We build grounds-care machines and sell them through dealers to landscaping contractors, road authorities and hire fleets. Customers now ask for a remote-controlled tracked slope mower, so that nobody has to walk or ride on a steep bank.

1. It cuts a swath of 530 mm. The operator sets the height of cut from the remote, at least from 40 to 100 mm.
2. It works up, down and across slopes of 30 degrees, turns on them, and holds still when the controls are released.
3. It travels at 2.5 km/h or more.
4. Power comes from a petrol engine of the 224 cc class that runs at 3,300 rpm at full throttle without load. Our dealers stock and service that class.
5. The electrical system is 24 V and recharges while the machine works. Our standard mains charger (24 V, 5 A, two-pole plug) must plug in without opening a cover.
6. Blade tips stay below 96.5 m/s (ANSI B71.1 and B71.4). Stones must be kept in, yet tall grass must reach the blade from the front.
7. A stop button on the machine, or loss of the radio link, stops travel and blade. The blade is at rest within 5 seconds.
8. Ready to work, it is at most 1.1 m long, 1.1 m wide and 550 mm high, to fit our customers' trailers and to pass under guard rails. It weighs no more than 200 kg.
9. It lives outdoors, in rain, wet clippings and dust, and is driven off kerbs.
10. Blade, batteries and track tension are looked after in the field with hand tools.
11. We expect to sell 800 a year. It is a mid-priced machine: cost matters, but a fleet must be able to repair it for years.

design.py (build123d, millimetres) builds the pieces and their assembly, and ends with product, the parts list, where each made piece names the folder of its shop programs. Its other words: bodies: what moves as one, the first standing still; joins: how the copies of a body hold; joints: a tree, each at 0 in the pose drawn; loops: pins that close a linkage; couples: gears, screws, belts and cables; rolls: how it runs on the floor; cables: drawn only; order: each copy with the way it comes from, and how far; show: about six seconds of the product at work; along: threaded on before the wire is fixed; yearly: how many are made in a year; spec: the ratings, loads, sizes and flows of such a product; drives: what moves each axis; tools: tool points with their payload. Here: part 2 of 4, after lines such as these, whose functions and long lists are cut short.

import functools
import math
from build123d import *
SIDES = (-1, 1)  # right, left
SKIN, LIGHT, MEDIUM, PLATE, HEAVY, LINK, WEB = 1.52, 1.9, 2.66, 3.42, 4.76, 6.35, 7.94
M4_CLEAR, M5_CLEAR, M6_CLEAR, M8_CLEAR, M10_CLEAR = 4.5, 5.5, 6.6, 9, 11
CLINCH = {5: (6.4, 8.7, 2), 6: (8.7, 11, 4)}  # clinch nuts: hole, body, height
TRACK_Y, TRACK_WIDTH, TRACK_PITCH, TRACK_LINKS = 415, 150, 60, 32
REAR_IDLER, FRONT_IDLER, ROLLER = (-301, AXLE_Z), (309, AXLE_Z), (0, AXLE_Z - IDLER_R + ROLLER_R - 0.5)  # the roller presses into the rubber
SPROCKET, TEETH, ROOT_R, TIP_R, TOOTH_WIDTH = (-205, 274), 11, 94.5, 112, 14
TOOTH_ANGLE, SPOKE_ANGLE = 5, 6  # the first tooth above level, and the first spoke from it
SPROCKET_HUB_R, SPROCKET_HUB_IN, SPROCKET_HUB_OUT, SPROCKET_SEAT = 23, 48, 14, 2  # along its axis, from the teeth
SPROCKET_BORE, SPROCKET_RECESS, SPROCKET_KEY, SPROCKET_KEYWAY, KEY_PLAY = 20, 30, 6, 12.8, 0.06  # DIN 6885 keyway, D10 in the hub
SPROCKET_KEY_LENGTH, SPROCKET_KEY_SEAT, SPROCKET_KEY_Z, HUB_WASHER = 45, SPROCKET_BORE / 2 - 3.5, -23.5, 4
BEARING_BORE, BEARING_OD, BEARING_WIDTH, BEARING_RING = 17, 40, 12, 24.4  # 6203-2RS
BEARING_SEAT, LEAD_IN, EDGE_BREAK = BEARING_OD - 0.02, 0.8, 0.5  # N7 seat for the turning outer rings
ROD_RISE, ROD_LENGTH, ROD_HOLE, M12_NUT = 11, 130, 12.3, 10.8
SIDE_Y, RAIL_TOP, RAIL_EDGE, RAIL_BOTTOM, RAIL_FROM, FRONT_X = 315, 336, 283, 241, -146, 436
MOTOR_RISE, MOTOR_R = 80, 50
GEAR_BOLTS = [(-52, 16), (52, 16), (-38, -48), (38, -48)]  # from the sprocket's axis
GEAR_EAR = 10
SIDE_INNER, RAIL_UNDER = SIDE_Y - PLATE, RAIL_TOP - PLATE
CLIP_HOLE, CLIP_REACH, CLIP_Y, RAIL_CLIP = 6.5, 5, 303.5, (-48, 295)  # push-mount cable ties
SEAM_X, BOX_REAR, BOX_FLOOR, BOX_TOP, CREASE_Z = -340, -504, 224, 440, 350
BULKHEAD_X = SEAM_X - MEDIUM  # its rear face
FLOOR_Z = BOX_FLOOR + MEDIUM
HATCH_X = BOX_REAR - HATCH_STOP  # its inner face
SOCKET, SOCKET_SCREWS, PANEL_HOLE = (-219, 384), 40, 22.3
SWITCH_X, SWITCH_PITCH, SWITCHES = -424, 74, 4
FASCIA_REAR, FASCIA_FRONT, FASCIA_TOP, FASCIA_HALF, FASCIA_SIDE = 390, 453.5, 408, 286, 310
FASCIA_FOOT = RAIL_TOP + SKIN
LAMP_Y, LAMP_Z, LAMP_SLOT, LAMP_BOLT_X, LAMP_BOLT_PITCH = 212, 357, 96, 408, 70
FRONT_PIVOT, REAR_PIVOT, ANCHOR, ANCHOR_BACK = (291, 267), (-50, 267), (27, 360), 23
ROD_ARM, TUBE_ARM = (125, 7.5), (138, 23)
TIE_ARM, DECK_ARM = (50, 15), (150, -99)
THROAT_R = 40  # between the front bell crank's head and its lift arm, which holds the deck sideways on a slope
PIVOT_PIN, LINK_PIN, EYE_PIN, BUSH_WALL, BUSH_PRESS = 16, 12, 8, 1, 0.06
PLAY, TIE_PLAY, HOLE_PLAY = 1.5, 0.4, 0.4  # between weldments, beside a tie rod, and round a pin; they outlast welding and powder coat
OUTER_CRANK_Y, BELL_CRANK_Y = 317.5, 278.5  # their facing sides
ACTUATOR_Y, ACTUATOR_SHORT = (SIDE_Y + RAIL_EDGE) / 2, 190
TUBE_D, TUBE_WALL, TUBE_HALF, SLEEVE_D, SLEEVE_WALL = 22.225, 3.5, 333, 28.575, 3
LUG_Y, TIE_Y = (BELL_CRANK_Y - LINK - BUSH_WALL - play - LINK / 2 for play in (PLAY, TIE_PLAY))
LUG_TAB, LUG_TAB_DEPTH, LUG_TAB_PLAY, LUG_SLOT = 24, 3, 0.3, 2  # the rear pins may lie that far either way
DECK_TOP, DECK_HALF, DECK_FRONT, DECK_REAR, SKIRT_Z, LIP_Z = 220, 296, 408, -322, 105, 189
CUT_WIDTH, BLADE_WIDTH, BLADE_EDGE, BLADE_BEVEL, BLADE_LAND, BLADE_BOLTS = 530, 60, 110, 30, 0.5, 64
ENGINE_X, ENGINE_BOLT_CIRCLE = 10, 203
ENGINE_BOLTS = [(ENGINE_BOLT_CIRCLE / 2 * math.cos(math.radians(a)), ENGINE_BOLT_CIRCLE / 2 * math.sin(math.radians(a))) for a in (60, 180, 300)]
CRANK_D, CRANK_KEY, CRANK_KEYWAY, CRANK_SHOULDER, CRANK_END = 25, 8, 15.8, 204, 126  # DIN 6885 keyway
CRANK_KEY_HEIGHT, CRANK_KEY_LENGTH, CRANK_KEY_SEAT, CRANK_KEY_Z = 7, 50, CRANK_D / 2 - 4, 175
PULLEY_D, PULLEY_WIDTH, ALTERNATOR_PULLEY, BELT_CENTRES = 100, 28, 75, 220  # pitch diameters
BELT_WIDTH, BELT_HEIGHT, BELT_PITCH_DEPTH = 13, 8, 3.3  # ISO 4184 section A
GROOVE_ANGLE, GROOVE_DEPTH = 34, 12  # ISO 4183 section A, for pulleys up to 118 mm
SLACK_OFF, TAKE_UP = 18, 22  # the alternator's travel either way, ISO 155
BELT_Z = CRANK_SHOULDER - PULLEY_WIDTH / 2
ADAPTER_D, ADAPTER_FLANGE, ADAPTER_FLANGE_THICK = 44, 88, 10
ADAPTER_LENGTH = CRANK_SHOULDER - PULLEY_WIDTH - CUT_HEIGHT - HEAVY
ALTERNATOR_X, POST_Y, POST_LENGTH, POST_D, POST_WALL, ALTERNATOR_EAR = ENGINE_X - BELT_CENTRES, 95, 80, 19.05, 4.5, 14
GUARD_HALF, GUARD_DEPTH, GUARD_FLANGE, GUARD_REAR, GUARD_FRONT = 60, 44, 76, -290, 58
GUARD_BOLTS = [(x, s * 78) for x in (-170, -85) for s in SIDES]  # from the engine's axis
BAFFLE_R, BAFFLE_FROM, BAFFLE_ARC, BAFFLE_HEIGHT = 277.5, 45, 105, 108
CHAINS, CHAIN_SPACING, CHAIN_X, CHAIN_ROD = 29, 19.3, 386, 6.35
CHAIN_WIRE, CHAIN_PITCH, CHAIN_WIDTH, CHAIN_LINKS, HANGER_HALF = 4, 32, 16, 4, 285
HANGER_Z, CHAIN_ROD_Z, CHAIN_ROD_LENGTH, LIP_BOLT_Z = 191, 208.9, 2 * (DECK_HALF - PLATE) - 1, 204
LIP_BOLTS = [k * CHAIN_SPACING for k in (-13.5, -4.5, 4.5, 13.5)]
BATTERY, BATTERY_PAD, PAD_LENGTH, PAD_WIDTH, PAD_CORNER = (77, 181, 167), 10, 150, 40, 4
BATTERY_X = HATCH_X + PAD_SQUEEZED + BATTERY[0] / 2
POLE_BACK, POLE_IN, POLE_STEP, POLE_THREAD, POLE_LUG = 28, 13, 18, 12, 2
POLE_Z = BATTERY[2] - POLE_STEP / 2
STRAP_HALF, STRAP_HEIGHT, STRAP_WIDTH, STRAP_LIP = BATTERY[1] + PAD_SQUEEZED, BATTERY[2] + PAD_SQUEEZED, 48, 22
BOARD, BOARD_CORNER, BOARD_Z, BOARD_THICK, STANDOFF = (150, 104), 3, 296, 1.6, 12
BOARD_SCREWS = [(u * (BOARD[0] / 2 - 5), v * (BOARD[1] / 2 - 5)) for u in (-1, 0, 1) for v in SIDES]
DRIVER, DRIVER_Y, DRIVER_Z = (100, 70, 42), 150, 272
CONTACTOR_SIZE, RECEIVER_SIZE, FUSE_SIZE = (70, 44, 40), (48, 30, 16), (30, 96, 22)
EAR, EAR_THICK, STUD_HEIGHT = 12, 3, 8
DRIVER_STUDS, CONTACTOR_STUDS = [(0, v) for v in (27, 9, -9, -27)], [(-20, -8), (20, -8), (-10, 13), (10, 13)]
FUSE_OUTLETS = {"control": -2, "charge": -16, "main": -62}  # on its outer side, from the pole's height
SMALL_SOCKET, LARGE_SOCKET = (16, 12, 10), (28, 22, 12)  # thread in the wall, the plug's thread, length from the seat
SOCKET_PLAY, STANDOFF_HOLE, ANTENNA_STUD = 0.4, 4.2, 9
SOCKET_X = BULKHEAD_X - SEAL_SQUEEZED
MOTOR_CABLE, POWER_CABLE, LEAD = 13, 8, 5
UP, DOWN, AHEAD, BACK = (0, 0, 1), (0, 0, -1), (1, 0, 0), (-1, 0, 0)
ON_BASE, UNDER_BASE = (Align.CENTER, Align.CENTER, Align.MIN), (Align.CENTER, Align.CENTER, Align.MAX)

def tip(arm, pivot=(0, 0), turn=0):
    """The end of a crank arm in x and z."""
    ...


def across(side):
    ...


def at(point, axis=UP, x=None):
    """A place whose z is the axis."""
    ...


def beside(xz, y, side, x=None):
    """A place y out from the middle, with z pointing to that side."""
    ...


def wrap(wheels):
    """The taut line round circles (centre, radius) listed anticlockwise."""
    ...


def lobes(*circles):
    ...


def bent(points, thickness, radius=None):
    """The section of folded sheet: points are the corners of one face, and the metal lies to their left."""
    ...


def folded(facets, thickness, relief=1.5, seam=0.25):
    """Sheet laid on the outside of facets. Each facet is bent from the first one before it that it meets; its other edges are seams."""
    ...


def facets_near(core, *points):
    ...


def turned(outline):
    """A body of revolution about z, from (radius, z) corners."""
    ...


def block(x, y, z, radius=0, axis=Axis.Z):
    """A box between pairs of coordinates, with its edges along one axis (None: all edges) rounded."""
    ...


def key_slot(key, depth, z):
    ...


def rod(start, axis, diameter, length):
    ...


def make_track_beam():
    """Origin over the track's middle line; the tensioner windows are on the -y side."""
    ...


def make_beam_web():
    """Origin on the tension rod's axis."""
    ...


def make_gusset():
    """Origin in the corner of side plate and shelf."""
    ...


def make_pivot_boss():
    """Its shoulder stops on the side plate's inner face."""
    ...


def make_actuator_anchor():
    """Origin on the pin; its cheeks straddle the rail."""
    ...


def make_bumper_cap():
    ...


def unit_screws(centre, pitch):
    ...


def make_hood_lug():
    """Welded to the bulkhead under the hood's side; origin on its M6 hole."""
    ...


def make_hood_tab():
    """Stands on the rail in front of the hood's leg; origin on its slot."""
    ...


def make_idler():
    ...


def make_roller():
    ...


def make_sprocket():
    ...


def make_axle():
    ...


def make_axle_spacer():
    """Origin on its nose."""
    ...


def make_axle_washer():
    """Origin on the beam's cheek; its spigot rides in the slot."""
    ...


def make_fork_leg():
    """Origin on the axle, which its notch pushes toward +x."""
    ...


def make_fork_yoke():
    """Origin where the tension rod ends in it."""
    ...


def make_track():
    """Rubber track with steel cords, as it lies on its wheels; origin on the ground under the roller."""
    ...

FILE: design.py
def make_gearmotor_case():
    """Origin where the output's axis meets the side plate; z points outward, y up. One casting serves both sides."""
    motor = (0, MOTOR_RISE)
    with BuildPart() as case:
        with BuildSketch():
            add(lobes(*[(GEAR_BOLTS[k], 11) for k in (0, 2, 3, 1)]))
            add(lobes(((0, 0), 46), (motor, MOTOR_R)))
        extrude(amount=GEAR_EAR)
        with BuildSketch():
            add(lobes(((0, 0), 40), ((0, 42), 39)))
        extrude(amount=22)
        fillet(case.edges().group_by(Axis.Z)[-1], 4)
        Cylinder(24, TRACK_Y - SIDE_Y - SPROCKET_HUB_IN - 4, align=ON_BASE)
        add(rod((*motor, 0), DOWN, 2 * MOTOR_R, 6))  # spigot in the side plate
        with Locations(*GEAR_BOLTS):
            Cylinder(M8_CLEAR / 2, GEAR_EAR, align=ON_BASE, mode=Mode.SUBTRACT)
        with Locations((*motor, GEAR_EAR)), PolarLocations(MOTOR_R - 9, 3, start_angle=10, angular_range=240):
            Cylinder(4, 4, mode=Mode.SUBTRACT)
            Cylinder(3, 4)  # tie bolts
        add(rod((0, 0, 4), UP, 25.2, TRACK_Y - SIDE_Y), mode=Mode.SUBTRACT)
    return case.part


MOTOR_LENGTH, BRAKE_LENGTH = 96, 36


def make_gearmotor_can():
    with BuildPart() as can:
        Cylinder(MOTOR_R - 0.5, MOTOR_LENGTH, align=UNDER_BASE)
    return can.part


def make_gearmotor_brake():
    with BuildPart() as brake:  # end shield, with the spring brake behind it
        Cylinder(MOTOR_R, 12, align=UNDER_BASE)
        Cylinder(38, BRAKE_LENGTH, align=UNDER_BASE)
        fillet(brake.edges().group_by(Axis.Z)[0], 4)
        add(rod((0, 0, -BRAKE_LENGTH), DOWN, 18, 8))  # cable gland
    return brake.part


def make_gearmotor_shaft():
    """Origin in the middle of the sprocket's teeth."""
    root, r, end = SIDE_Y - TRACK_Y + 4.3, SPROCKET_BORE / 2 - 0.01, SPROCKET_SEAT - 1  # h6
    with BuildPart() as shaft:
        add(turned([(0, root), (12.5, root), (12.5, -SPROCKET_HUB_IN), (r, -SPROCKET_HUB_IN), (r, end - 0.8), (r - 0.8, end), (4, end), (4, end - 22), (0, end - 22)]))
        with BuildSketch(Plane.YZ.offset(SPROCKET_KEY_SEAT)):
            with Locations((0, SPROCKET_KEY_Z)):
                SlotOverall(SPROCKET_KEY_LENGTH, SPROCKET_KEY, rotation=90)
        extrude(amount=SPROCKET_KEY, mode=Mode.SUBTRACT)
    return shaft.part


# ---------------------------------------------------------------- deck lift
PIVOT_HOLE, LINK_HOLE, EYE_HOLE, TUBE_HOLE = PIVOT_PIN + HOLE_PLAY, LINK_PIN + HOLE_PLAY, EYE_PIN + HOLE_PLAY, TUBE_D + 0.25
BUSH_SEAT = LINK_PIN + 2 * BUSH_WALL  # reamed H7


def make_link(outlines, holes):
    """A flat link about its pivot, from rounded outlines and (centre, diameter) holes."""
    with BuildPart() as link:
        with BuildSketch():
            for circles in outlines:
                add(lobes(*circles))
            for centre, diameter in holes:
                with Locations(centre):
                    Circle(diameter / 2, mode=Mode.SUBTRACT)
        extrude(amount=LINK / 2, both=True)
    return link.part


CRANK_HEAD = [((0, 0), 23), (tip(TUBE_ARM), 20), (tip(ROD_ARM), 14)]
CRANK_HOLES = [((0, 0), PIVOT_HOLE), (tip(TUBE_ARM), TUBE_HOLE), (tip(ROD_ARM), EYE_HOLE)]
LIFT_ARM = [((0, 0), 22), (tip(DECK_ARM), 16)]
BUSHED_HOLES = [(tip(DECK_ARM), BUSH_SEAT), (tip(TIE_ARM), BUSH_SEAT)]


def make_crank_plate():
    return make_link([CRANK_HEAD], CRANK_HOLES)


def make_front_bell_crank():
    throat = tip((THROAT_R, (ROD_ARM[1] + DECK_ARM[1]) / 2))
    with BuildPart() as crank:
        add(make_link([CRANK_HEAD, LIFT_ARM], CRANK_HOLES + BUSHED_HOLES))
        fillet(crank.edges().filter_by(Axis.Z).sort_by_distance(throat)[0], THROAT_R)
    return crank.part


def make_rear_bell_crank():
    return make_link([[((0, 0), 23), (tip(TIE_ARM), 15)], LIFT_ARM], CRANK_HOLES[:1] + BUSHED_HOLES)


def make_tie_rod():
    ends = [(0, 0), (FRONT_PIVOT[0] - REAR_PIVOT[0], 0)]
    return make_link([[(end, 14) for end in ends]], [(end, LINK_HOLE) for end in ends])


def make_tube(diameter, wall, length):
    with BuildPart() as tube:
        Cylinder(diameter / 2, length)
        Hole(diameter / 2 - wall)
    return tube.part


def make_cross_tube():
    return make_tube(TUBE_D, TUBE_WALL, 2 * TUBE_HALF)


def make_crank_sleeve():
    return make_tube(SLEEVE_D, SLEEVE_WALL, OUTER_CRANK_Y - BELL_CRANK_Y)


ACTUATOR_GEAR, ACTUATOR_RISE, ACTUATOR_TUBE_END, ACTUATOR_MOTOR, ACTUATOR_CHANNELS = (14, 44), 39, 175, 96, 25
ACTUATOR_SCREWS = [*[(ACTUATOR_TUBE_END - 2, u * ACTUATOR_CHANNELS / 2, v * ACTUATOR_CHANNELS / 2) for u in SIDES for v in SIDES],
                   *[(ACTUATOR_GEAR[1] + ACTUATOR_MOTOR, 0, ACTUATOR_RISE + v * 14) for v in SIDES]]  # in the caps of tube and motor


def make_actuator_housing():
    """Origin on the rear pin; the rod points along x and the motor lies above it."""
    rear, front = ACTUATOR_GEAR
    with BuildPart() as housing:
        with BuildSketch(Plane.YZ.offset(rear)):
            with Locations((0, ACTUATOR_RISE / 2)):
                RectangleRounded(40, ACTUATOR_RISE + 39, 12)
        extrude(amount=front - rear)
        fillet(housing.edges().group_by(Axis.X)[0], 2)
        with BuildSketch(Plane.YZ.offset(rear + 19)):  # joint of the gear case
            with Locations((0, ACTUATOR_RISE / 2)):
                RectangleRounded(42, ACTUATOR_RISE + 41, 13)
                RectangleRounded(38.6, ACTUATOR_RISE + 37.6, 11.3, mode=Mode.SUBTRACT)
        extrude(amount=1, mode=Mode.SUBTRACT)
        with BuildSketch(Plane.YZ.offset(front)):
            RegularPolygon(16.5, 8, major_radius=False, rotation=22.5)
            with GridLocations(ACTUATOR_CHANNELS, ACTUATOR_CHANNELS, 2, 2):
                Circle(4.5)  # screw channels
        extrude(amount=ACTUATOR_TUBE_END - front - 7)
        add(block((front, front + 20), (-19, 19), (-18, 18), 5, Axis.X))
        add(block((ACTUATOR_TUBE_END - 9, ACTUATOR_TUBE_END - 2), (-17.5, 17.5), (-17.5, 17.5), 5, Axis.X))  # cap with the wiper
        with BuildSketch(Plane.XZ):
            Circle(10)
            Rectangle(rear + 1, 20, align=(Align.MIN, Align.CENTER))
            Circle(EYE_PIN / 2 + 0.1, mode=Mode.SUBTRACT)
        extrude(amount=(SIDE_Y - RAIL_EDGE) / 2 - 0.5, both=True)
        add(rod((front - 14, 0, 0), AHEAD, 20.2, ACTUATOR_TUBE_END), mode=Mode.SUBTRACT)
        add(rod((front, 0, ACTUATOR_RISE), AHEAD, 40, 30), mode=Mode.SUBTRACT)
    return housing.part


def make_actuator_motor():
    end = ACTUATOR_MOTOR
    with BuildPart() as motor:
        add(turned([(0, 0), (19.5, 0), (19.5, end - 8), (20, end - 8), (20, end - 2), (18, end), (9, end), (9, end + 5), (7, end + 7), (0, end + 7)]))
    return motor.part


def make_actuator_screw():
    with BuildPart() as head:
        add(turned([(0, 0), (3.2, 0), (3.2, 1.2), (2, 2.4), (0, 2.4)]))
        with Locations((0, 0, 2.4)), PolarLocations(0, 2, angular_range=180):
            Box(3.2, 0.8, 2.4, mode=Mode.SUBTRACT)
    return head.part


def make_actuator_gland():
    with BuildPart() as gland:
        with BuildSketch():
            RegularPolygon(7, 6)
        extrude(amount=9)
        Cone(5.5, 4, 15, align=ON_BASE)
    return gland.part


def make_actuator_rod():
    """Origin on the front pin."""
    with BuildPart() as bar:
        add(rod((10, 0, 0), BACK, 20, ACTUATOR_SHORT - ACTUATOR_GEAR[0] - 10))
        chamfer(bar.edges().group_by(Axis.X)[-1], 1.5)
        Cylinder(EYE_PIN / 2 + 0.1, 30, rotation=(90, 0, 0), mode=Mode.SUBTRACT)
    return bar.part


# ---------------------------------------------------------------- deck
def engine_openings(guard_hole):
    """What deck and engine plate share, about the engine's axis."""
    with BuildSketch() as holes:
        Circle(32)
        with Locations(*ENGINE_BOLTS):
            Circle(M8_CLEAR / 2 + 0.25)
        with Locations(*GUARD_BOLTS):
            Circle(guard_hole / 2)
        with Locations((-BELT_CENTRES - (TAKE_UP - SLACK_OFF) / 2, 0)):
            Circle(44)  # passes the alternator's pulley
            with GridLocations(0, 2 * POST_Y, 1, 2):
                SlotCenterToCenter(SLACK_OFF + TAKE_UP, M8_CLEAR)  # the alternator slides here to tension the belt
    return holes.sketch


def make_deck():
    """Origin on the top face, on the blade's axis."""
    front, rear, half = DECK_FRONT - ENGINE_X - PLATE, DECK_REAR - ENGINE_X + PLATE, DECK_HALF - PLATE
    room = block((rear, front), (-half, half), (SKIRT_Z - DECK_TOP, -PLATE))
    drop = (SKIRT_Z - DECK_TOP) / 2
    with BuildPart() as deck:
        # The corners keep their bend reliefs open
        add(folded(facets_near(room, (0, 0, 0), (front, 0, drop), (rear, 0, drop), (0, half, drop), (0, -half, drop)), PLATE, relief=8))
        with BuildSketch(Plane.XZ):  # a short lip and round corners in front; the rear wall reaches below the blade
            with Locations((front, LIP_Z - DECK_TOP)):
                Rectangle(DECK_TOP, DECK_TOP, align=(Align.CENTER, Align.MAX))
            with Locations((front - 0.25, SKIRT_Z - DECK_TOP)):
                RectangleRounded(front - rear, DECK_TOP, 40, align=(Align.MAX, Align.MIN), mode=Mode.SUBTRACT)
        extrude(amount=DECK_HALF, both=True, mode=Mode.SUBTRACT)
        with BuildSketch():
            add(engine_openings(8))
            with Locations(*[(tip(DECK_ARM, p)[0] - ENGINE_X, s * LUG_Y) for p in (FRONT_PIVOT, REAR_PIVOT) for s in SIDES]):
                Rectangle(LUG_TAB + LUG_TAB_PLAY, LINK + LUG_TAB_PLAY)  # these slots place the lugs
        extrude(amount=-PLATE, mode=Mode.SUBTRACT)
        for y in LIP_BOLTS:
            add(rod((front, y, LIP_BOLT_Z - DECK_TOP), AHEAD, M6_CLEAR, PLATE), mode=Mode.SUBTRACT)
    return deck.part


def make_engine_plate():
    with BuildPart() as plate:  # stiffens the deck from below
        with BuildSketch():
            with Locations((-100, 0)):
                RectangleRounded(400, 230, 30)
            add(engine_openings(6), mode=Mode.SUBTRACT)
        extrude(amount=LINK)
    return plate.part


def make_deck_lug(slot=0):
    """Origin on its pin; its tab stands in a slot of the deck."""
    foot = DECK_TOP - tip(DECK_ARM, FRONT_PIVOT)[1]
    with BuildPart() as lug:
        with BuildSketch():
            add(lobes(((0, 0), 15), ((0, 2 * foot), 34)))
            with Locations((0, foot)):
                Rectangle(DECK_TOP, DECK_TOP, align=(Align.CENTER, Align.MAX), mode=Mode.SUBTRACT)
                Rectangle(LUG_TAB, LUG_TAB_DEPTH, align=(Align.CENTER, Align.MAX))
            if slot:
                SlotCenterToCenter(2 * slot, LINK_HOLE, mode=Mode.SUBTRACT)
            else:
                Circle(LINK_HOLE / 2, mode=Mode.SUBTRACT)
        extrude(amount=LINK / 2, both=True)
    return lug.part


def make_rear_deck_lug():
    """Its slot takes up what chassis, tie rod and deck differ in length."""
    return make_deck_lug(LUG_SLOT)


def make_baffle():
    with BuildPart() as baffle:  # wall of the blade chamber
        with BuildSketch(Plane.XZ):
            with Locations((BAFFLE_R, 0)):
                Rectangle(MEDIUM, BAFFLE_HEIGHT, align=(Align.MIN, Align.MAX))
        revolve(axis=Axis.Z, revolution_arc=BAFFLE_ARC)
    return baffle.part


def make_belt_guard():
    """A tray that the engine plate closes; origin under that plate, on the blade's axis."""
    wing, (first, _), (last, _) = GUARD_BOLTS[-1][1] + 12, GUARD_BOLTS[0], GUARD_BOLTS[-1]
    room, middle, drop = block((GUARD_REAR, GUARD_FRONT), (-GUARD_HALF, GUARD_HALF), (-GUARD_DEPTH, 0)), (GUARD_REAR + GUARD_FRONT) / 2, -GUARD_DEPTH / 2
    length = GUARD_FRONT - GUARD_REAR - 0.5
    with BuildPart() as flanges:
        with BuildSketch(Plane.YZ.offset(middle)):
            add(bent([(wing, 0), (GUARD_HALF, 0), (GUARD_HALF, drop)], LIGHT))
        extrude(amount=length / 2, both=True)
        with BuildSketch():  # narrow past the alternator's nuts and the engine's bolts
            with Locations((middle, 0)):
                Rectangle(length, 2 * GUARD_FLANGE)
            with Locations(((first + last) / 2, 0)):
                RectangleRounded(last - first + 26, 2 * wing, 8)
        extrude(amount=drop, mode=Mode.INTERSECT)
        mirror(about=Plane.XZ)
    with BuildPart() as guard:
        add(folded(facets_near(room, (middle, 0, -GUARD_DEPTH), (GUARD_REAR, 0, drop), (GUARD_FRONT, 0, drop), *[(middle, s * GUARD_HALF, drop) for s in SIDES]), LIGHT, relief=4))
        add(block((GUARD_REAR, GUARD_FRONT), (-wing, wing), (drop, 0)), mode=Mode.SUBTRACT)
        add(flanges.part)
        with BuildSketch():
            Circle(ADAPTER_D / 2 + 3)
            with Locations(*GUARD_BOLTS):
                Circle(M6_CLEAR / 2)
        extrude(amount=-2 * GUARD_DEPTH, mode=Mode.SUBTRACT)
    return guard.part


CHAIN_Y = [(k - (CHAINS - 1) / 2) * CHAIN_SPACING for k in range(CHAINS)]


def make_chain_hanger():
    """Origin on its heel, behind the deck's lip. Its ears carry the rod, and its slots space the chains."""
    line = CHAIN_X - DECK_FRONT + PLATE
    rear, top = line - 15, CHAIN_ROD_Z - HANGER_Z + 7
    room = block((rear, -LIGHT), (-HANGER_HALF, HANGER_HALF), (LIGHT, top))
    with BuildPart() as hanger:
        add(folded(facets_near(room, (line, 0, 0), (0, 0, top / 2), *[(line, s * HANGER_HALF, top / 2) for s in SIDES]), LIGHT, relief=4))
        add(block((-LIGHT, 0), (-HANGER_HALF, HANGER_HALF), (top - 2, top)), mode=Mode.SUBTRACT)  # clears the deck's bend
        with BuildSketch():
            with Locations(*[(line, y) for y in CHAIN_Y]):
                SlotOverall(CHAIN_WIDTH + 1.5, CHAIN_WIRE + 1)
        extrude(amount=LIGHT, mode=Mode.SUBTRACT)
        add(rod((line, -DECK_HALF, CHAIN_ROD_Z - HANGER_Z), across(1), CHAIN_ROD + 0.35, 2 * DECK_HALF), mode=Mode.SUBTRACT)
        for y in LIP_BOLTS:
            add(rod((0, y, LIP_BOLT_Z - HANGER_Z), BACK, CLINCH[6][0], LIGHT), mode=Mode.SUBTRACT)
    return hanger.part


def make_chain_rib():
    """Stands in the hanger between two chains and bears the rod; origin on the rod."""
    back, floor = DECK_FRONT - PLATE - LIGHT - CHAIN_X, HANGER_Z + LIGHT - CHAIN_ROD_Z
    with BuildPart() as rib:
        with BuildSketch() as outline:
            Polygon((-10, floor), (back - 3, floor), (back, floor + 3), (back, -2), (5, 7), (-10, 7), align=None)
            fillet(outline.vertices().group_by(Axis.Y)[-1], 4)
            Circle(CHAIN_ROD / 2 + 0.3, mode=Mode.SUBTRACT)
        extrude(amount=MEDIUM / 2, both=True)
    return rib.part


def make_chain_rod():
    with BuildPart() as bar:  # shut in by the deck's skirts
        Cylinder(CHAIN_ROD / 2, CHAIN_ROD_LENGTH)
    return bar.part


def make_chain():
    """Origin inside the top link's end; the links hang a little twisted."""
    r = (CHAIN_WIDTH - CHAIN_WIRE) / 2
    side = (CHAIN_PITCH + CHAIN_WIRE) / 2 - r
    with BuildPart() as link:
        with BuildLine(Plane.XZ):
            Line((-r, 0), (-r, side))
            ThreePointArc((-r, side), (0, side + r), (r, side))
            Line((r, side), (r, -side))
            ThreePointArc((r, -side), (0, -side - r), (-r, -side))
            Line((-r, -side), (-r, 0))
        with BuildSketch():
            with Locations((-r, 0)):
                Circle(CHAIN_WIRE / 2)
        sweep()
    return Part([Location((0, 0, -CHAIN_PITCH / 2 - k * (CHAIN_PITCH - 0.03)), (0, 0, 96 * k)) * link.part.solid() for k in range(CHAIN_LINKS)])


BLADE_TIP = math.floor(math.sqrt((CUT_WIDTH / 2) ** 2 - (BLADE_WIDTH / 2) ** 2))
BLADE_WAIST, BLADE_GROUND_FROM = BLADE_WIDTH / 2 - 9, 100


def blade_blank():
    """The blade as cut and bent, with a lift wing behind each edge; it turns clockwise seen from above."""
    root, half = BLADE_TIP - BLADE_EDGE, BLADE_WIDTH / 2
    arm = [(-60, -half), (60, -half), (90, -BLADE_WAIST), (root - 10, -BLADE_WAIST), (root, -half), (BLADE_TIP, -half), (BLADE_TIP, 5), (root - 6, 5), (root - 14, BLADE_WAIST), (90, BLADE_WAIST)]
    with BuildPart() as wing:
        with BuildSketch(Plane.YZ.offset(root)):
            add(bent([(0, 0), (10, 0), (10 + 24 * math.cos(math.radians(25)), 24 * math.sin(math.radians(25)))], HEAVY, 2.5 * HEAVY))
        extrude(amount=BLADE_EDGE)
    with BuildPart() as blade:
        with BuildSketch():
            Polygon(*arm, *[(-x, -y) for x, y in arm], align=None)
            Circle(5.2, mode=Mode.SUBTRACT)
            with GridLocations(BLADE_BOLTS, 0, 2, 1):
                Circle(M8_CLEAR / 2, mode=Mode.SUBTRACT)
        extrude(amount=HEAVY)
        with PolarLocations(0, 2):
            add(wing.part)
    return blade.part

def make_blade():
    half = BLADE_WIDTH / 2
    with BuildPart() as bevel:
        with BuildSketch(Plane.YZ.offset(BLADE_GROUND_FROM)):
            Polygon((-half, BLADE_LAND), (-half + HEAVY / math.tan(math.radians(BLADE_BEVEL)), BLADE_LAND + HEAVY), (-half, BLADE_LAND + HEAVY), align=None)
        extrude(amount=CUT_WIDTH / 2)
    with BuildPart() as blade:
        add(blade_blank())
        with PolarLocations(0, 2):
            add(bevel.part, mode=Mode.SUBTRACT)
    return blade.part


def make_blade_adapter():
    """Origin on the blade's seat."""
    bore, r, flange = CRANK_D / 2, ADAPTER_D / 2, ADAPTER_FLANGE / 2
    with BuildPart() as adapter:
        add(turned([(bore, 0), (flange - EDGE_BREAK, 0), (flange, EDGE_BREAK), (flange, ADAPTER_FLANGE_THICK - EDGE_BREAK), (flange - EDGE_BREAK, ADAPTER_FLANGE_THICK), (r + 2, ADAPTER_FLANGE_THICK), (r, ADAPTER_FLANGE_THICK + 2),
                    (r, ADAPTER_LENGTH - EDGE_BREAK), (r - EDGE_BREAK, ADAPTER_LENGTH), (bore + LEAD_IN, ADAPTER_LENGTH), (bore, ADAPTER_LENGTH - LEAD_IN)]))
        add(key_slot(CRANK_KEY, CRANK_KEYWAY, (0, ADAPTER_LENGTH)), mode=Mode.SUBTRACT)
        with GridLocations(0, BLADE_BOLTS, 1, 2):
            Hole(4)  # tapped M8
    return adapter.part


def v_groove(pitch_d, middle):
    """The corners of an A-section groove, from below."""
    top, lean = pitch_d / 2 + BELT_PITCH_DEPTH, math.tan(math.radians(GROOVE_ANGLE / 2))
    floor = BELT_WIDTH / 2 - GROOVE_DEPTH * lean
    return [(top, middle - BELT_WIDTH / 2), (top - GROOVE_DEPTH, middle - floor), (top - GROOVE_DEPTH, middle + floor), (top, middle + BELT_WIDTH / 2)]


def make_engine_pulley():
    bore, top, half = CRANK_D / 2, PULLEY_D / 2 + BELT_PITCH_DEPTH, PULLEY_WIDTH / 2
    with BuildPart() as pulley:
        add(turned([(bore, -half), (top - EDGE_BREAK, -half), (top, EDGE_BREAK - half), *v_groove(PULLEY_D, 0), (top, half - EDGE_BREAK), (top - EDGE_BREAK, half), (bore + LEAD_IN, half), (bore, half - LEAD_IN)]))
        add(key_slot(CRANK_KEY, CRANK_KEYWAY, (-half, half)), mode=Mode.SUBTRACT)
    return pulley.part


def make_v_belt():
    line = wrap([((0, 0), PULLEY_D / 2), ((-BELT_CENTRES, 0), ALTERNATOR_PULLEY / 2)])
    low, inner = BELT_WIDTH / 2 - BELT_HEIGHT * math.tan(math.radians(GROOVE_ANGLE / 2)), BELT_PITCH_DEPTH - BELT_HEIGHT
    with BuildPart() as belt:  # its flanks as they lie in the grooves
        with BuildSketch(Plane(line[0] @ 0, x_dir=(line[0] @ 0).normalized(), z_dir=line[0] % 0)):
            Polygon((BELT_PITCH_DEPTH, -BELT_WIDTH / 2), (BELT_PITCH_DEPTH, BELT_WIDTH / 2), (inner, low), (inner, -low), align=None)
        sweep(path=Wire(line))
    return belt.part


def make_alternator_post():
    return make_tube(POST_D, POST_WALL, POST_LENGTH)


def make_alternator():
    """Origin on the deck; it hangs by two ears."""
    with BuildPart() as alternator:
        add(turned([(8.6, 5), (50, 5), (62, 17), (62, 44), (59, 44), (59, 66), (62, 66), (62, 104), (54, 112), (54, 124), (48, 130), (0, 130), (0, 100), (8.6, 100)]))
        with BuildSketch(Plane.XY.offset(POST_LENGTH)):
            for s in SIDES:
                add(lobes(((0, s * 40), 26), ((0, s * POST_Y), 14)))
            with GridLocations(0, 2 * POST_Y, 1, 2):
                Circle(M8_CLEAR / 2, mode=Mode.SUBTRACT)
        extrude(amount=ALTERNATOR_EAR)
        with Locations((0, 0, 30)), PolarLocations(62, 18):
            Box(8, 9, 20, mode=Mode.SUBTRACT)  # cooling slots
        add(rod((0, -32, 130), UP, 14, 10))  # B+ stud
        add(rod((0, 32, 130), UP, 14, 10))  # earth stud
    return alternator.part


def make_alternator_rotor():
    middle, top = BELT_Z - DECK_TOP, ALTERNATOR_PULLEY / 2 + BELT_PITCH_DEPTH
    with BuildPart() as rotor:  # shaft with its pulley and nut
        add(turned([(0, middle - 17), (12, middle - 17), (12, middle - 10), (top, middle - 10), *v_groove(ALTERNATOR_PULLEY, middle), (top, middle + 10), (13, middle + 10), (13, 4.7),
                    (8.5, 4.7), (8.5, 99.7), (0, 99.7)]))
    return rotor.part


# ---------------------------------------------------------------- engine: origin on its mounting face, on the crankshaft
SHROUD_FOOT, RECOIL_FOOT, RECOIL_TOP, RECOIL_R, OIL_FOOT = 128, 218, 262, 101, 46
SHROUD_ROWS = [(-86, -76, 76, SHROUD_FOOT, 210, 217), (-50, -106, 106, SHROUD_FOOT, 210, 219), (0, -116, 116, SHROUD_FOOT, 208, 221), (50, -112, 108, SHROUD_FOOT, 205, 222),
               (100, -100, 90, SHROUD_FOOT, 201, 222), (150, -88, 82, SHROUD_FOOT, 195, 217), (200, -77, 80, SHROUD_FOOT + 4, 186, 203), (236, -66, 76, SHROUD_FOOT + 16, 175, 182)]  # x, y0, y1, foot, shoulder, crown
CYLINDER_Z, HEAD_END, OIL_FILLER, FUEL_FILLER, STARTER, TANK_REAR = 80, 212, (-44, -142), (-118, 88), (30, -118), -152
EXHAUST, EXHAUST_WAY = (218, -120, 56), (math.cos(math.radians(10)), 0, -math.sin(math.radians(10)))  # it blows out under the cross member
SOLENOID = (STARTER[0], STARTER[1] - 52, 56)  # its terminal


def make_engine_block():
    with BuildPart() as crankcase:
        with BuildSketch():
            Circle(88)
            for bolt in ENGINE_BOLTS:
                add(lobes(((0, 0), 40), (bolt, 13)))
        extrude(amount=22)
        add(block((-80, 84), (-82, 82), (22, SHROUD_FOOT), 40))
        add(block((-84, 88), (-86, 86), (48, 56), 44))  # joint of sump and crankcase
        add(rod((0, 0, 0), DOWN, 56, 10))  # oil seal boss
        add(rod((80, 0, CYLINDER_Z), AHEAD, 84, HEAD_END - 80))
        for x in range(92, 180, 10):  # cooling fins
            add(block((x, x + 3), (-54, 54), (CYLINDER_Z - 48, SHROUD_FOOT - 2), 10, Axis.X))
        add(block((182, HEAD_END), (-54, 54), (CYLINDER_Z - 44, SHROUD_FOOT - 2), 8, Axis.X))  # head
        add(rod((195, 54, CYLINDER_Z), across(1), 30, 34))  # inlet
        add(block((172, 216), (88, 132), (CYLINDER_Z - 20, CYLINDER_Z + 26), 8))  # carburettor
        add(rod((194, 110, CYLINDER_Z - 20), DOWN, 40, 22))
        add(block((100, 172), (94, 126), (CYLINDER_Z - 8, CYLINDER_Z + 22), 4))  # throttle motor
        add(rod((195, -54, CYLINDER_Z), across(-1), 28, 22))  # exhaust port
        add(block((OIL_FILLER[0] - 15, OIL_FILLER[0] + 15), (OIL_FILLER[1] - 15, -70), (26, OIL_FOOT), 6))  # oil filler's foot
        add(rod((0, 0, -10), UP, 30.2, 110), mode=Mode.SUBTRACT)
        with Locations(*ENGINE_BOLTS):
            Cylinder(4, 22, align=ON_BASE, mode=Mode.SUBTRACT)
    return crankcase.part


def make_engine_crankshaft():
    shoulder, end, r = CRANK_SHOULDER - DECK_TOP, CRANK_END - DECK_TOP, CRANK_D / 2 - 0.01
    with BuildPart() as shaft:  # 25 mm h6 end with a keyway, tapped M10
        add(turned([(0, 99.7), (0, end + 32), (5, end + 32), (5, end), (r - 0.8, end), (r, end + 0.8), (r, shoulder), (15, shoulder), (15, 99.7)]))
        with BuildSketch(Plane.YZ.offset(CRANK_KEY_SEAT)):
            with Locations((0, CRANK_KEY_Z - DECK_TOP)):
                SlotOverall(CRANK_KEY_LENGTH, CRANK_KEY, rotation=90)
        extrude(amount=CRANK_KEY, mode=Mode.SUBTRACT)
    return shaft.part


def make_engine_shroud():
    sections = []
    for x, y0, y1, foot, shoulder, crown in SHROUD_ROWS:
        with BuildSketch(Plane.YZ.offset(x)) as section:
            with BuildLine():
                Polyline((y0, shoulder), (y0 + 4, foot), (y1 - 4, foot), (y1, shoulder))
                ThreePointArc((y1, shoulder), ((y0 + y1) / 2, crown), (y0, shoulder))
            make_face()
            fillet(section.vertices().group_by(Axis.Y)[-1], 7)
        sections.append(section.sketch)
    with BuildPart() as shroud:
        body = loft(sections)
        add(rod((0, 0, RECOIL_FOOT), UP, 2 * RECOIL_R + 2, 20), mode=Mode.SUBTRACT)  # seat of the starter
        add(block((SHROUD_ROWS[0][0], HEAD_END), (-TRACK_WIDTH, TRACK_WIDTH), (0, SHROUD_FOOT)), mode=Mode.SUBTRACT)
        with Locations(*[(x, -84, 209) for x in (74, 84, 94)]):
            Box(4, 24, 12, mode=Mode.SUBTRACT)  # louvres
        with BuildSketch(Plane.XY.offset(SHROUD_FOOT + 50)) as crease:  # a V over the nose
            Polygon((88, -66), (216, -24), (216, 28), (88, 62), (88, 59), (213, 26), (213, -22), (88, -63), align=None)
        add(extrude(crease.sketch, amount=60, mode=Mode.PRIVATE) - Pos(0, 0, -1.5) * body, mode=Mode.SUBTRACT)
    return shroud.part


def make_engine_recoil():
    high, top_r = RECOIL_TOP - RECOIL_FOOT, 79
    with BuildPart() as cover:
        add(turned([(RECOIL_R, 0), (RECOIL_R, 4), (RECOIL_R - 5, 5), (top_r + 2, high - 3), (top_r - 2, high), (0, high), (0, high - 3), (top_r - 4, high - 3), (RECOIL_R - 9, 4), (RECOIL_R - 9, 0)]))
        add(rod((0, 0, 0), UP, 96, high - 3))  # rope reel
        with BuildSketch(Plane.XY.offset(high)):
            Circle(66)
            Circle(50, mode=Mode.SUBTRACT)
            with PolarLocations(0, 6, angular_range=180):
                Rectangle(2 * top_r, 5, mode=Mode.SUBTRACT)
        extrude(amount=-3, mode=Mode.SUBTRACT)
        add([Rot(0, 0, group + 8 * k) * block((top_r - 5, RECOIL_R), (-4.4, 4.4), (z, z + 6)) for group in (-112, -52, 8, 68, 128) for k in range(6) for z in (7, 15, 23, 31)], mode=Mode.SUBTRACT)
        add(Rot(0, 0, 205) * block((70, 112), (-14, 16), (8, high - 4), 5, Axis.X))  # rope guide
        add(turned([(0, high), (11, high), (9, high + 1.5), (0, high + 1.5)]))  # the reel's boss
        with BuildSketch(Plane.XY.offset(4)):
            with PolarLocations(RECOIL_R - 6, 3, start_angle=-62):
                RegularPolygon(5, 6, major_radius=False)  # nuts
        extrude(amount=7)
    return cover.part


def make_engine_handle():
    with BuildPart() as handle:
        add(Rot(0, 0, 205) * block((112, 134), (-13, 15), (2, 52), 9, None))
    return handle.part


def make_engine_tank():
    with BuildPart() as tank:  # 1 litre
        add(block((TANK_REAR, -76), (-122, 122), (146, 216), 16, None))
        add(block((-122, -76), (-122, 122), (100, 170), 14, None))
        add(rod((*FUEL_FILLER, 210), UP, 44, 12))
        add(block((SHROUD_ROWS[0][0], 0), (-92, 92), (0, RECOIL_TOP)), mode=Mode.SUBTRACT)  # wraps round the shroud
    return tank.part


def make_knurled_cap(diameter, height):
    with BuildPart() as cap:
        Cylinder(diameter / 2, height, align=ON_BASE)
        fillet(cap.edges().group_by(Axis.Z)[-1], 2.5)
        with PolarLocations(diameter / 2 + 1, 16):
            Cylinder(2.5, height, align=ON_BASE, mode=Mode.SUBTRACT)
    return cap.part


def make_engine_oil_filler():
    with BuildPart() as filler:
        Cylinder(12, 126, align=ON_BASE)
        with Locations((0, 0, 126)):
            add(make_knurled_cap(40, 16))
    return filler.part


def make_engine_air_cleaner():
    foot = CYLINDER_Z + 26
    with BuildPart() as cleaner:
        with BuildSketch(Plane.XY.offset(foot)):
            with Locations((172, 124)):
                RectangleRounded(156, 62, 28)
        extrude(amount=198 - foot)
        fillet(cleaner.edges().group_by(Axis.Z)[-1], 10)
        with BuildSketch(Plane.XY.offset(foot + 30)):  # joint of lid and base
            with Locations((172, 124)):
                RectangleRounded(160, 66, 30)
        extrude(amount=5)
        add(rod((160, 124, 198), UP, 16, 5))
        add(block((156, 164), (106, 142), (201, 211), 3, Axis.Y))  # wing nut
    return cleaner.part


def make_engine_muffler():
    with BuildPart() as muffler:
        add(block((112, 228), (-164, -76), (34, 122), 14, None))
        with Locations((170, -120, 122)), GridLocations(0, 12, 1, 5):
            Box(80, 6, 6, mode=Mode.SUBTRACT)  # slots of the heat guard
        with Locations((170, -164, 78)), GridLocations(14, 0, 6, 1):
            Box(7, 6, 54, mode=Mode.SUBTRACT)
        with Locations((228, -120, 90)), Locations((0, 0, -12), (0, 0, 0), (0, 0, 12)):
            Box(4, 56, 5)  # ribs
        add(rod(EXHAUST, EXHAUST_WAY, 22, 20))
        add(rod(EXHAUST, EXHAUST_WAY, 18, 20), mode=Mode.SUBTRACT)  # outlet
    return muffler.part


def make_engine_valve_cover():
    with BuildPart() as cover:
        add(block((HEAD_END, HEAD_END + 4), (-34, 52), (CYLINDER_Z - 38, CYLINDER_Z + 42), 12, Axis.X))
        add(block((HEAD_END, HEAD_END + 26), (-22, 40), (CYLINDER_Z - 30, CYLINDER_Z + 34), 14, Axis.X))
        fillet(cover.edges().group_by(Axis.X)[-1], 8)
        with Locations(Plane.YZ.offset(HEAD_END + 4)), Locations((9, CYLINDER_Z + 2)), GridLocations(72, 60, 2, 2):
            Cylinder(4, 5, align=ON_BASE)
    return cover.part


def make_engine_starter():
    with BuildPart() as starter:
        add(rod((*STARTER, 30), UP, 58, SHROUD_FOOT - 30))
        add(block((STARTER[0] - 14, STARTER[0] + 10), (-100, -82), (62, 110)))
        add(rod(SOLENOID, across(1), 28, 32))
    return starter.part


BOOT_LENGTH = 20


def make_engine_terminal_boot():
    with BuildPart() as boot:
        add(turned([(0, 0), (10, 0), (10, 9), (6, 14), (5.5, BOOT_LENGTH), (0, BOOT_LENGTH)]))
        fillet(boot.edges().filter_by(GeomType.CIRCLE).group_by(Axis.Z)[1], 3)
    return boot.part


def make_engine_plug_cap():
    """On the spark plug; origin on the cylinder head."""
    with BuildPart() as cap:
        add(turned([(0, 0), (8, 0), (8, 7), (6.5, 9), (6.5, 28), (4.5, 31), (0, 31)]))
        add(rod((0, 0, 22), across(1), 9, 22))  # elbow of the lead
    return cap.part


# ---------------------------------------------------------------- electrics
def make_battery():
    x, y, z = BATTERY
    with BuildPart() as battery:  # its terminals face the hatch
        add(block((-x / 2, x / 2), (-y / 2, y / 2), (0, z), 3))
        for s in SIDES:
            pole = s * (y / 2 - POLE_IN)
            add(block((-x, 11 - POLE_BACK), (pole - POLE_IN, pole + POLE_IN), (z - POLE_STEP, z)), mode=Mode.SUBTRACT)
            add(block((-POLE_BACK, 0), (pole - 6, pole + 6), (z - POLE_STEP, z - 3)))  # M5 terminal
            add(rod((-POLE_BACK, pole, POLE_Z), AHEAD, 5, POLE_THREAD), mode=Mode.SUBTRACT)
    return battery.part


def make_unit(size, studs=()):
    """A boxed unit on the bulkhead with an ear at each end, z away from the wall."""
    with BuildPart() as unit:
        with BuildSketch():
            RectangleRounded(size[0] + 2 * EAR, size[1], 4)
            with Locations(*unit_screws((0, 0), size[0] + EAR)):
                Circle(M5_CLEAR / 2, mode=Mode.SUBTRACT)
        extrude(amount=EAR_THICK)
        with BuildSketch():
            RectangleRounded(size[0], size[1], 4)
        extrude(amount=size[2])
        for x, y in studs:
            add(rod((x, y, size[2]), UP, 10, STUD_HEIGHT))
    return unit.part


def make_fuse_box():
    """Hangs on the plus pole by its bar, beside the battery, with its fuses toward the hatch; origin on the pole."""
    (width, height, depth), top, face = FUSE_SIZE, 7, 6
    with BuildPart() as box:
        add(block((-7, POLE_IN + 4), (-6, 6), (0, POLE_LUG)))
        Cylinder(M5_CLEAR / 2, POLE_LUG, align=ON_BASE, mode=Mode.SUBTRACT)
        add(block((POLE_IN, POLE_IN + width), (top - height, top), (face - depth, face), 3))
        with Locations((POLE_IN + width / 2, 0, face)):
            with Locations((0, FUSE_OUTLETS["control"]), (0, FUSE_OUTLETS["charge"])):
                Box(19, 5, 4, align=ON_BASE)  # blade fuses
            with Locations((0, FUSE_OUTLETS["main"] + 4)):
                Box(20, 52, 4, align=ON_BASE)  # lid of the main fuse
    return box.part


def make_radio_antenna():
    r = SMALL_SOCKET[0] / 2
    with BuildPart() as antenna:  # origin on its seal
        add(turned([(0, -ANTENNA_STUD), (r, -ANTENNA_STUD), (r, 0), (15, 0), (15, 6), (0, 6)]))
        fillet(antenna.edges().group_by(Axis.Z)[-1], 5)
    return antenna.part


def make_socket(d, bore, length):
    """Comes through the bulkhead from inside; origin on its seal."""
    r, flange = d / 2, 0.625 * d
    with BuildPart() as socket:
        add(turned([(0, -length), (bore / 2, -length), (bore / 2, -3), (flange, -3), (flange, 0), (r, 0), (r, length - 0.6), (r - 0.6, length), (bore / 2, length), (bore / 2, 1), (0, 1)]))
    return socket.part


def make_plug(socket, size):
    """Origin on the socket's face."""
    (_, bore, reach), (d, length) = socket, size
    with BuildPart() as plug:
        add([shank(bore, reach - 1.5), turned([(0, 0), (d / 2, 0), (d / 2, 0.3 * length), (d / 2 - 1, 0.3 * length), (d / 2 - 1, 0.7 * length), (0.34 * d, length), (0, length)])])
    return plug.part


def make_box_vent():
    with BuildPart() as vent:  # lets the batteries' gas out at the top of the box
        add([shank(SMALL_SOCKET[0], SMALL_SOCKET[2]), hexagon(21, 3), turned([(0, 3), (8.5, 3), (8.5, 7), (6, 9), (0, 9)])])
    return vent.part


def make_cable_tie():
    """A tie with a barbed foot, closed round a lead that runs along x; origin on the sheet."""
    with BuildPart() as tie:
        add(turned([(0, -PLATE - 4), (1.5, -PLATE - 4), (CLIP_HOLE / 2 + 0.4, -PLATE - 0.1), (3, -PLATE - 0.1), (3, 0), (6, 0), (6, 1.5), (0, 1.5)]))
        add(rod((-2.4, 0, CLIP_REACH), AHEAD, LEAD + 3, 4.8))
        add(rod((-2.4, 0, CLIP_REACH), AHEAD, LEAD, 4.8), mode=Mode.SUBTRACT)
    return tie.part


def make_motor_driver():
    with BuildPart() as driver:
        add(make_unit(DRIVER, DRIVER_STUDS))
        with Locations(*[(s * 28, 0, DRIVER[2]) for s in SIDES]), GridLocations(10, 0, 4, 1):
            Box(6, DRIVER[1], 20, mode=Mode.SUBTRACT)  # fins
    return driver.part


SWITCH_DEPTH = 30


def panel_body():
    """What a 22 mm panel unit has behind the panel's face: its M22 x 1 thread and its contacts."""
    return turned([(0, 0), (11, 0), (11, -12), (9.5, -12), (9.5, -SWITCH_DEPTH), (0, -SWITCH_DEPTH)])


def make_stop_button_body():
    with BuildPart() as body:
        add(panel_body())
        add(turned([(0, 0), (13, 0), (13, 2), (11, 3), (11, 10), (0, 10)]))
    return body.part


def make_stop_button_head():
    with BuildPart() as head:
        add(turned([(0, 10), (11, 10), (16, 15), (16, 21), (0, 23)]))
        fillet(head.edges().filter_by(GeomType.CIRCLE).group_by(SortBy.RADIUS)[-1], 2)
    return head.part


def make_start_button_body():
    with BuildPart() as body:
        add(panel_body())
        add(turned([(0, 0), (13, 0), (13, 4), (14.5, 4), (14.5, 11), (13, 12), (11, 12), (11, 9), (0, 9)]))
    return body.part


def make_start_button_lens():
    with BuildPart() as lens:
        add(turned([(0, 9), (11, 9), (11, 12), (7, 13), (0, 13.5)]))
    return lens.part


def make_key_switch():
    with BuildPart() as switch:
        add(panel_body())
        add(turned([(0, 0), (15, 0), (15, 7), (17, 7), (17, 16), (13, 19), (0, 19)]))
        add(block((-13, 13), (-3, 3), (19, 32), 2.5, None))  # key
        add(block((-4, 4), (-1, 1), (18, 20)))
        with Locations(Location((9, 0, 27), (0, 55, 0)) * Pos(9, 0, 0)):
            Torus(9, 0.8)  # key ring
        add(block((-32, -12), (-3, 3), (11, 13)))  # strap of the dust cap, which stands open
        add(Pos(-38, 4, 22) * Rot(90, 0, 0) * turned([(0, 0), (15, 0), (17, 2), (17, 10), (15, 10), (15, 3), (0, 3)]))
    return switch.part


def make_battery_gauge():
    with BuildPart() as gauge:
        add(panel_body())
        add(turned([(0, 0), (19, 0), (19, 1.5), (17, 3), (14, 3), (14, 2.5), (0, 2.5)]))
    return gauge.part


def make_charge_socket():
    with BuildPart() as socket:
        with BuildSketch():
            add(lobes(((-SOCKET_SCREWS / 2, 0), 6), ((0, 0), 15)))
            add(lobes(((SOCKET_SCREWS / 2, 0), 6), ((0, 0), 15)))
            with GridLocations(SOCKET_SCREWS, 0, 2, 1):
                Circle(M4_CLEAR / 2, mode=Mode.SUBTRACT)
        extrude(amount=3)
        add(block((-14, 14), (-13, 13), (3, 9), 4))  # sprung flap
        add(rod((-15, 13, 7), AHEAD, 7, 30))
        add(rod((0, 0, 0), DOWN, 22, 26))
    return socket.part


LAMP_DEPTH, LAMP_HALF, LAMP_FOOT = 26, 54, 3


def make_lamp_housing():
    """Origin in the middle of the lens's face; it stands on a foot."""
    floor = FASCIA_FOOT - LAMP_Z
    with BuildPart() as lamp:
        add(block((-LAMP_DEPTH, -4), (-LAMP_HALF, LAMP_HALF), (floor, 16), 4, Axis.X))
        add(block((LAMP_BOLT_X - FASCIA_FRONT - 11, -LAMP_DEPTH), (-LAMP_HALF + 6, LAMP_HALF - 6), (floor, floor + LAMP_FOOT)))
        with Locations((LAMP_BOLT_X - FASCIA_FRONT, 0, floor)), GridLocations(0, LAMP_BOLT_PITCH, 1, 2):
            Cylinder(M6_CLEAR / 2, LAMP_FOOT, align=ON_BASE, mode=Mode.SUBTRACT)
    return lamp.part


def make_lamp_lens():
    with BuildPart() as lens:
        add(block((-4, -2), (2 - LAMP_HALF, LAMP_HALF - 2), (-15, 15), 3, Axis.X))
        with Locations(Plane.YZ.offset(-2)), GridLocations(10, 10, 10, 3):
            Cone(4.5, 2, 1.6, align=ON_BASE)
    return lens.part


def make_control_board():
    with BuildPart() as board:
        with BuildSketch():
            RectangleRounded(*BOARD, BOARD_CORNER)
            with Locations(*BOARD_SCREWS):
                Circle(1.6, mode=Mode.SUBTRACT)
        extrude(amount=BOARD_THICK)
    return board.part


# ---------------------------------------------------------------- standard parts
HEXAGON = {6: (10, 4), 8: (13, 5.3), 10: (16, 6.4)}  # across flats, head
LOCK_NUT = {4: (7, 3.2, 5)}  # across flats, hexagon, height
FLANGED = {6: (10, 6.6, 6, 14.2), 8: (13, 8.1, 8, 18), 10: (15, 9.2, 10, 22)}  # across flats, head, nut, flange
WASHER = {6: (6.4, 12, 1.6), 8: (8.4, 16, 1.6), 10: (10.5, 20, 2), 12: (13, 24, 2.5), 16: (17, 30, 3)}
CLEVIS = {8: (14, 3, 2, 3.5), 12: (20, 4, 3.2, 5.5), 16: (25, 4.5, 4, 6)}  # ISO 2341 B: head, its height, cross hole, from that hole to the end
SPLIT = {8: (1.75, 16, 3.5), 12: (2.8, 20, 5.6), 16: (3.6, 25, 7.1)}  # wire, length, the eye's width


def hexagon(flats, height, both_ends=True):
    r, cut = flats / 2, 0.062 * flats
    with BuildPart() as body:
        with BuildSketch():
            RegularPolygon(r, 6, major_radius=False)
        extrude(amount=height)
        add(turned([(0, 0), (r if both_ends else 1.2 * r, 0), (1.16 * r, cut), (1.16 * r, height - cut), (r - 0.01, height), (0, height)]), mode=Mode.INTERSECT)
    return body.part


def shank(d, length):
    cut = min(0.6, 0.12 * d)
    return turned([(0, 0), (d / 2, 0), (d / 2, cut - length), (d / 2 - cut, -length), (0, -length)])


def flange(d):
    flats, _, _, wide = FLANGED[d]
    return turned([(0, 0), (wide / 2, 0), (wide / 2, 1.2), (flats / 2 - 0.1, 2.3), (0, 2.3)])


def make_hex_bolt(d, length):
    with BuildPart() as bolt:
        add([hexagon(*HEXAGON[d], False), shank(d, length)])
    return bolt.part


def make_flange_bolt(d, length):
    with BuildPart() as bolt:
        add([hexagon(*FLANGED[d][:2], False), flange(d), shank(d, length)])
    return bolt.part


def make_nut(d, flats, height, flanged=False):
    with BuildPart() as nut:
        add([hexagon(flats, height, not flanged)] + ([flange(d)] if flanged else []))
        Hole(d / 2)
    return nut.part


def make_flange_nut(d):
    return make_nut(d, FLANGED[d][0], FLANGED[d][2], True)


def make_lock_nut(d):
    flats, body, high = LOCK_NUT[d]
    with BuildPart() as nut:
        add([hexagon(flats, body), turned([(0, body), (0.47 * flats, body), (0.4 * flats, high), (0, high)])])
        Hole(d / 2)
    return nut.part


def make_round_screw(d, length, head, drive):
    """head: its (radius, z) corners; drive: a key's size, or 0 for a cross recess."""
    high = head[-1][1]
    with BuildPart() as screw:
        add([turned([(0, 0), *head, (0, high)]), shank(d, length)])
        with BuildSketch(Plane.XY.offset(high)):
            if drive:
                RegularPolygon(drive / 2, 6, major_radius=False)
            else:
                Rectangle(0.9 * d, 0.2 * d)
                Rectangle(0.2 * d, 0.9 * d)
        extrude(amount=-0.55 * high, mode=Mode.SUBTRACT)
    return screw.part


def make_washer(bore, outside, thickness):
    with BuildPart() as washer:
        Cylinder(outside / 2, thickness, align=ON_BASE)
        Hole(bore / 2)
    return washer.part


def make_clevis_pin(d, length):
    head, high, hole, end = CLEVIS[d]
    with BuildPart() as pin:
        add(turned([(0, high), (head / 2 - 1, high), (head / 2, high - 1), (head / 2, 0), (d / 2, 0), (d / 2, 2 - length), (d / 2 - 0.8, -length), (0, -length)]))
        add(rod((-d, 0, end - length), AHEAD, hole, 2 * d), mode=Mode.SUBTRACT)
    return pin.part


def make_split_pin(pin):
    """Driven home in a pin of that diameter whose axis is y, with its legs bent round the pin."""
    wire, length, eye = SPLIT[pin]
    r = pin / 2 + wire / 4 + 0.05
    wrapped = math.degrees((length - pin) / r)
    with BuildPart() as split_pin:
        add(rod((0, 0, pin / 2 + wire / 2), DOWN, wire, pin + 1.1 * wire))
        with Locations((0, 0, pin / 2 + 0.44 * eye)):
            Torus(eye / 2 - wire / 4, wire / 4, rotation=(90, 0, 0))
        with BuildSketch(Plane.YZ.rotated((0, -wrapped, 0))):
            with Locations((0, -r)):
                Circle(wire / 4)
        revolve(axis=Axis.Y, revolution_arc=2 * wrapped)
    return split_pin.part


def make_flanged_bush(bore, length):
    r, out = bore / 2, (bore + BUSH_PRESS) / 2 + BUSH_WALL
    with BuildPart() as bush:
        add(turned([(r + 0.02, BUSH_WALL - length), (out - 0.2, BUSH_WALL - length), (out, BUSH_WALL - length + 0.6), (out, 0), (r + 4, 0), (r + 4, BUSH_WALL), (r + 0.6, BUSH_WALL), (r + 0.02, 0.4)]))
    return bush.part


def make_bearing_outer():
    with BuildPart() as ring:
        add(turned([(BEARING_RING / 2 + 0.05, 0), (BEARING_OD / 2 - 0.3, 0), (BEARING_OD / 2, 0.3), (BEARING_OD / 2, BEARING_WIDTH - 0.3), (BEARING_OD / 2 - 0.3, BEARING_WIDTH), (BEARING_RING / 2 + 0.05, BEARING_WIDTH)]))
    return ring.part


def make_key(width, height, length):
    with BuildPart() as key:
        with BuildSketch():
            SlotOverall(length, width)
        extrude(amount=height)
    return key.part


def make_clinch_nut(d):
    hole, body, high = CLINCH[d]
    with BuildPart() as nut:
        add(turned([(d / 2, -0.9), (hole / 2, -0.9), (hole / 2, 0), (body / 2, 0), (body / 2, high), (d / 2, high)]))
    return nut.part


def make_threaded_rod():
    with BuildPart() as bar:
        add(shank(12, ROD_LENGTH))
    return bar.part


# ---------------------------------------------------------------- places; the right side comes first
WHEELS = {"front idler": FRONT_IDLER, "rear idler": REAR_IDLER, "roller": ROLLER}
AXLES = [(xz, s * TRACK_Y) for s in SIDES for xz in WHEELS.values()]
FORKS = [(xz, s * TRACK_Y, 1 if xz[0] > 0 else -1) for s in SIDES for xz in (FRONT_IDLER, REAR_IDLER)]
PIVOTS = [(p, s) for s in SIDES for p in (FRONT_PIVOT, REAR_PIVOT)]
ROD_PIN, CROSS_TUBE = tip(ROD_ARM, FRONT_PIVOT), tip(TUBE_ARM, FRONT_PIVOT)
ACTUATOR_WAY = tuple(Vector(ROD_PIN[0] - ANCHOR[0], 0, ROD_PIN[1] - ANCHOR[1]).normalized())
ENGINE = Location((ENGINE_X, 0, DECK_TOP))
SWITCH_Z = BOX_TOP + SKIN
BATTERY_Y = BATTERY[1] / 2
BOARD_X = SEAM_X - STANDOFF
LINK_INNER = BELL_CRANK_Y - LINK
PIVOT_HEADS = {FRONT_PIVOT: OUTER_CRANK_Y + LINK, REAR_PIVOT: OUTER_CRANK_Y - PLAY}
LUG_FACE, TIE_FACE = LUG_Y - LINK / 2, TIE_Y - LINK / 2  # their inner faces
PIVOT_PINS, HANGER_PIN_LENGTH, TIE_PIN_LENGTH, ROD_PIN_LENGTH, ANCHOR_PIN_LENGTH = {FRONT_PIVOT: 65, REAR_PIVOT: 55}, 26, 24, 60, 45
EYE_PINS = [(ROD_PIN, OUTER_CRANK_Y + LINK, ROD_PIN_LENGTH), (ANCHOR, SIDE_Y + MEDIUM, ANCHOR_PIN_LENGTH)]  # place, head and length
STRAP_X, BRACE_Y = BATTERY_X + BATTERY[0] / 2, SIDE_INNER - LINK
POLE_X, INNER_POLE, OUTER_POLE = BATTERY_X - POLE_BACK, POLE_IN, BATTERY[1] - POLE_IN


def on_axle(xz, y, out, side):
    return at((xz[0], y + side * out, xz[1]), across(side))


def on_sprocket(side):
    return beside(SPROCKET, TRACK_Y, side, (math.cos(math.radians(TOOTH_ANGLE)), 0, math.sin(math.radians(TOOTH_ANGLE))))


def on_gear_case(side):
    return beside(SPROCKET, SIDE_Y, side, (-side, 0, 0))


def on_actuator(side, xz=ANCHOR):
    return at((xz[0], side * ACTUATOR_Y, xz[1]), (-ACTUATOR_WAY[2], 0, ACTUATOR_WAY[0]), ACTUATOR_WAY)


def on_wall(yz, x=BULKHEAD_X, way=BACK):
    """On a wall across the machine, with y upward."""
    return at((x, *yz), way, (0, way[0], 0))


def on_switch(k):
    """From the middle to the right: stop button, gauge, key switch, start button."""
    return Location((SWITCH_X, -k * SWITCH_PITCH, SWITCH_Z))


def on_socket(yz, out=0):
    return on_wall(yz, SOCKET_X + out, AHEAD)


def on_plus_pole():
    return on_wall((-OUTER_POLE, FLOOR_Z + POLE_Z), POLE_X)


def pad_places(side):
    """On the hatch, under the strap and on its leg."""
    x, z = STRAP_X - STRAP_WIDTH / 2 - 2, FLOOR_Z + BATTERY[2] / 2
    return [on_wall((side * BATTERY_Y, z), HATCH_X, AHEAD), at((x, side * BATTERY_Y, FLOOR_Z + STRAP_HEIGHT), DOWN, across(1)), at((x, side * STRAP_HALF, z), across(-side), UP)]


def to_hole(d, length):
    """From a clevis pin's head to its cross hole."""
    return length - CLEVIS[d][3]


def split_pin_at(xz, y, side, way=UP):
    return at((xz[0], side * y, xz[1]), way, AHEAD if way == UP else UP)


if __name__ == "__main__":
    beam, web, gusset, boss, anchor, cap = make_track_beam(), make_beam_web(), make_gusset(), make_pivot_boss(), make_actuator_anchor(), make_bumper_cap()
    hood_lug, hood_tab, idler, roller, sprocket, track = make_hood_lug(), make_hood_tab(), make_idler(), make_roller(), make_sprocket(), make_track()
    axle, spacer, fork_leg, fork_yoke, tension_rod = make_axle(), make_axle_spacer(), make_fork_leg(), make_fork_yoke(), make_threaded_rod()

    outer_ring, inner_ring = make_bearing_outer(), make_washer(BEARING_BORE, BEARING_RING, BEARING_WIDTH)
    gear_case, motor_can, motor_brake, motor_shaft = make_gearmotor_case(), make_gearmotor_can(), make_gearmotor_brake(), make_gearmotor_shaft()
    crank_plate, front_crank, rear_crank, tie_rod, sleeve, deck_lug = make_crank_plate(), make_front_bell_crank(), make_rear_bell_crank(), make_tie_rod(), make_crank_sleeve(), make_deck_lug()
    actuator, actuator_motor, actuator_gland, actuator_rod = make_actuator_housing(), make_actuator_motor(), make_actuator_gland(), make_actuator_rod()
    baffle, post, chain, battery, driver, lamp, lens = make_baffle(), make_alternator_post(), make_chain(), make_battery(), make_motor_driver(), make_lamp_housing(), make_lamp_lens()
    washer = {d: make_washer(*size) for d, size in WASHER.items()}
    flange_nut, split_pin = {d: make_flange_nut(d) for d in FLANGED}, {d: make_split_pin(d) for d in SPLIT}
    axle_washer, axle_bolt, bumper_bolt = make_axle_washer(), make_hex_bolt(10, 25), make_hex_bolt(10, 40)
    m6_short, m6_long, m8_short, m8_long, post_bolt = make_flange_bolt(6, 10), make_flange_bolt(6, 16), make_flange_bolt(8, 16), make_flange_bolt(8, 25), make_hex_bolt(8, 120)
    lip_bolt, rear_deck_lug, actuator_screw, cable_tie = make_hex_bolt(6, 12), make_rear_deck_lug(), make_actuator_screw(), make_cable_tie()
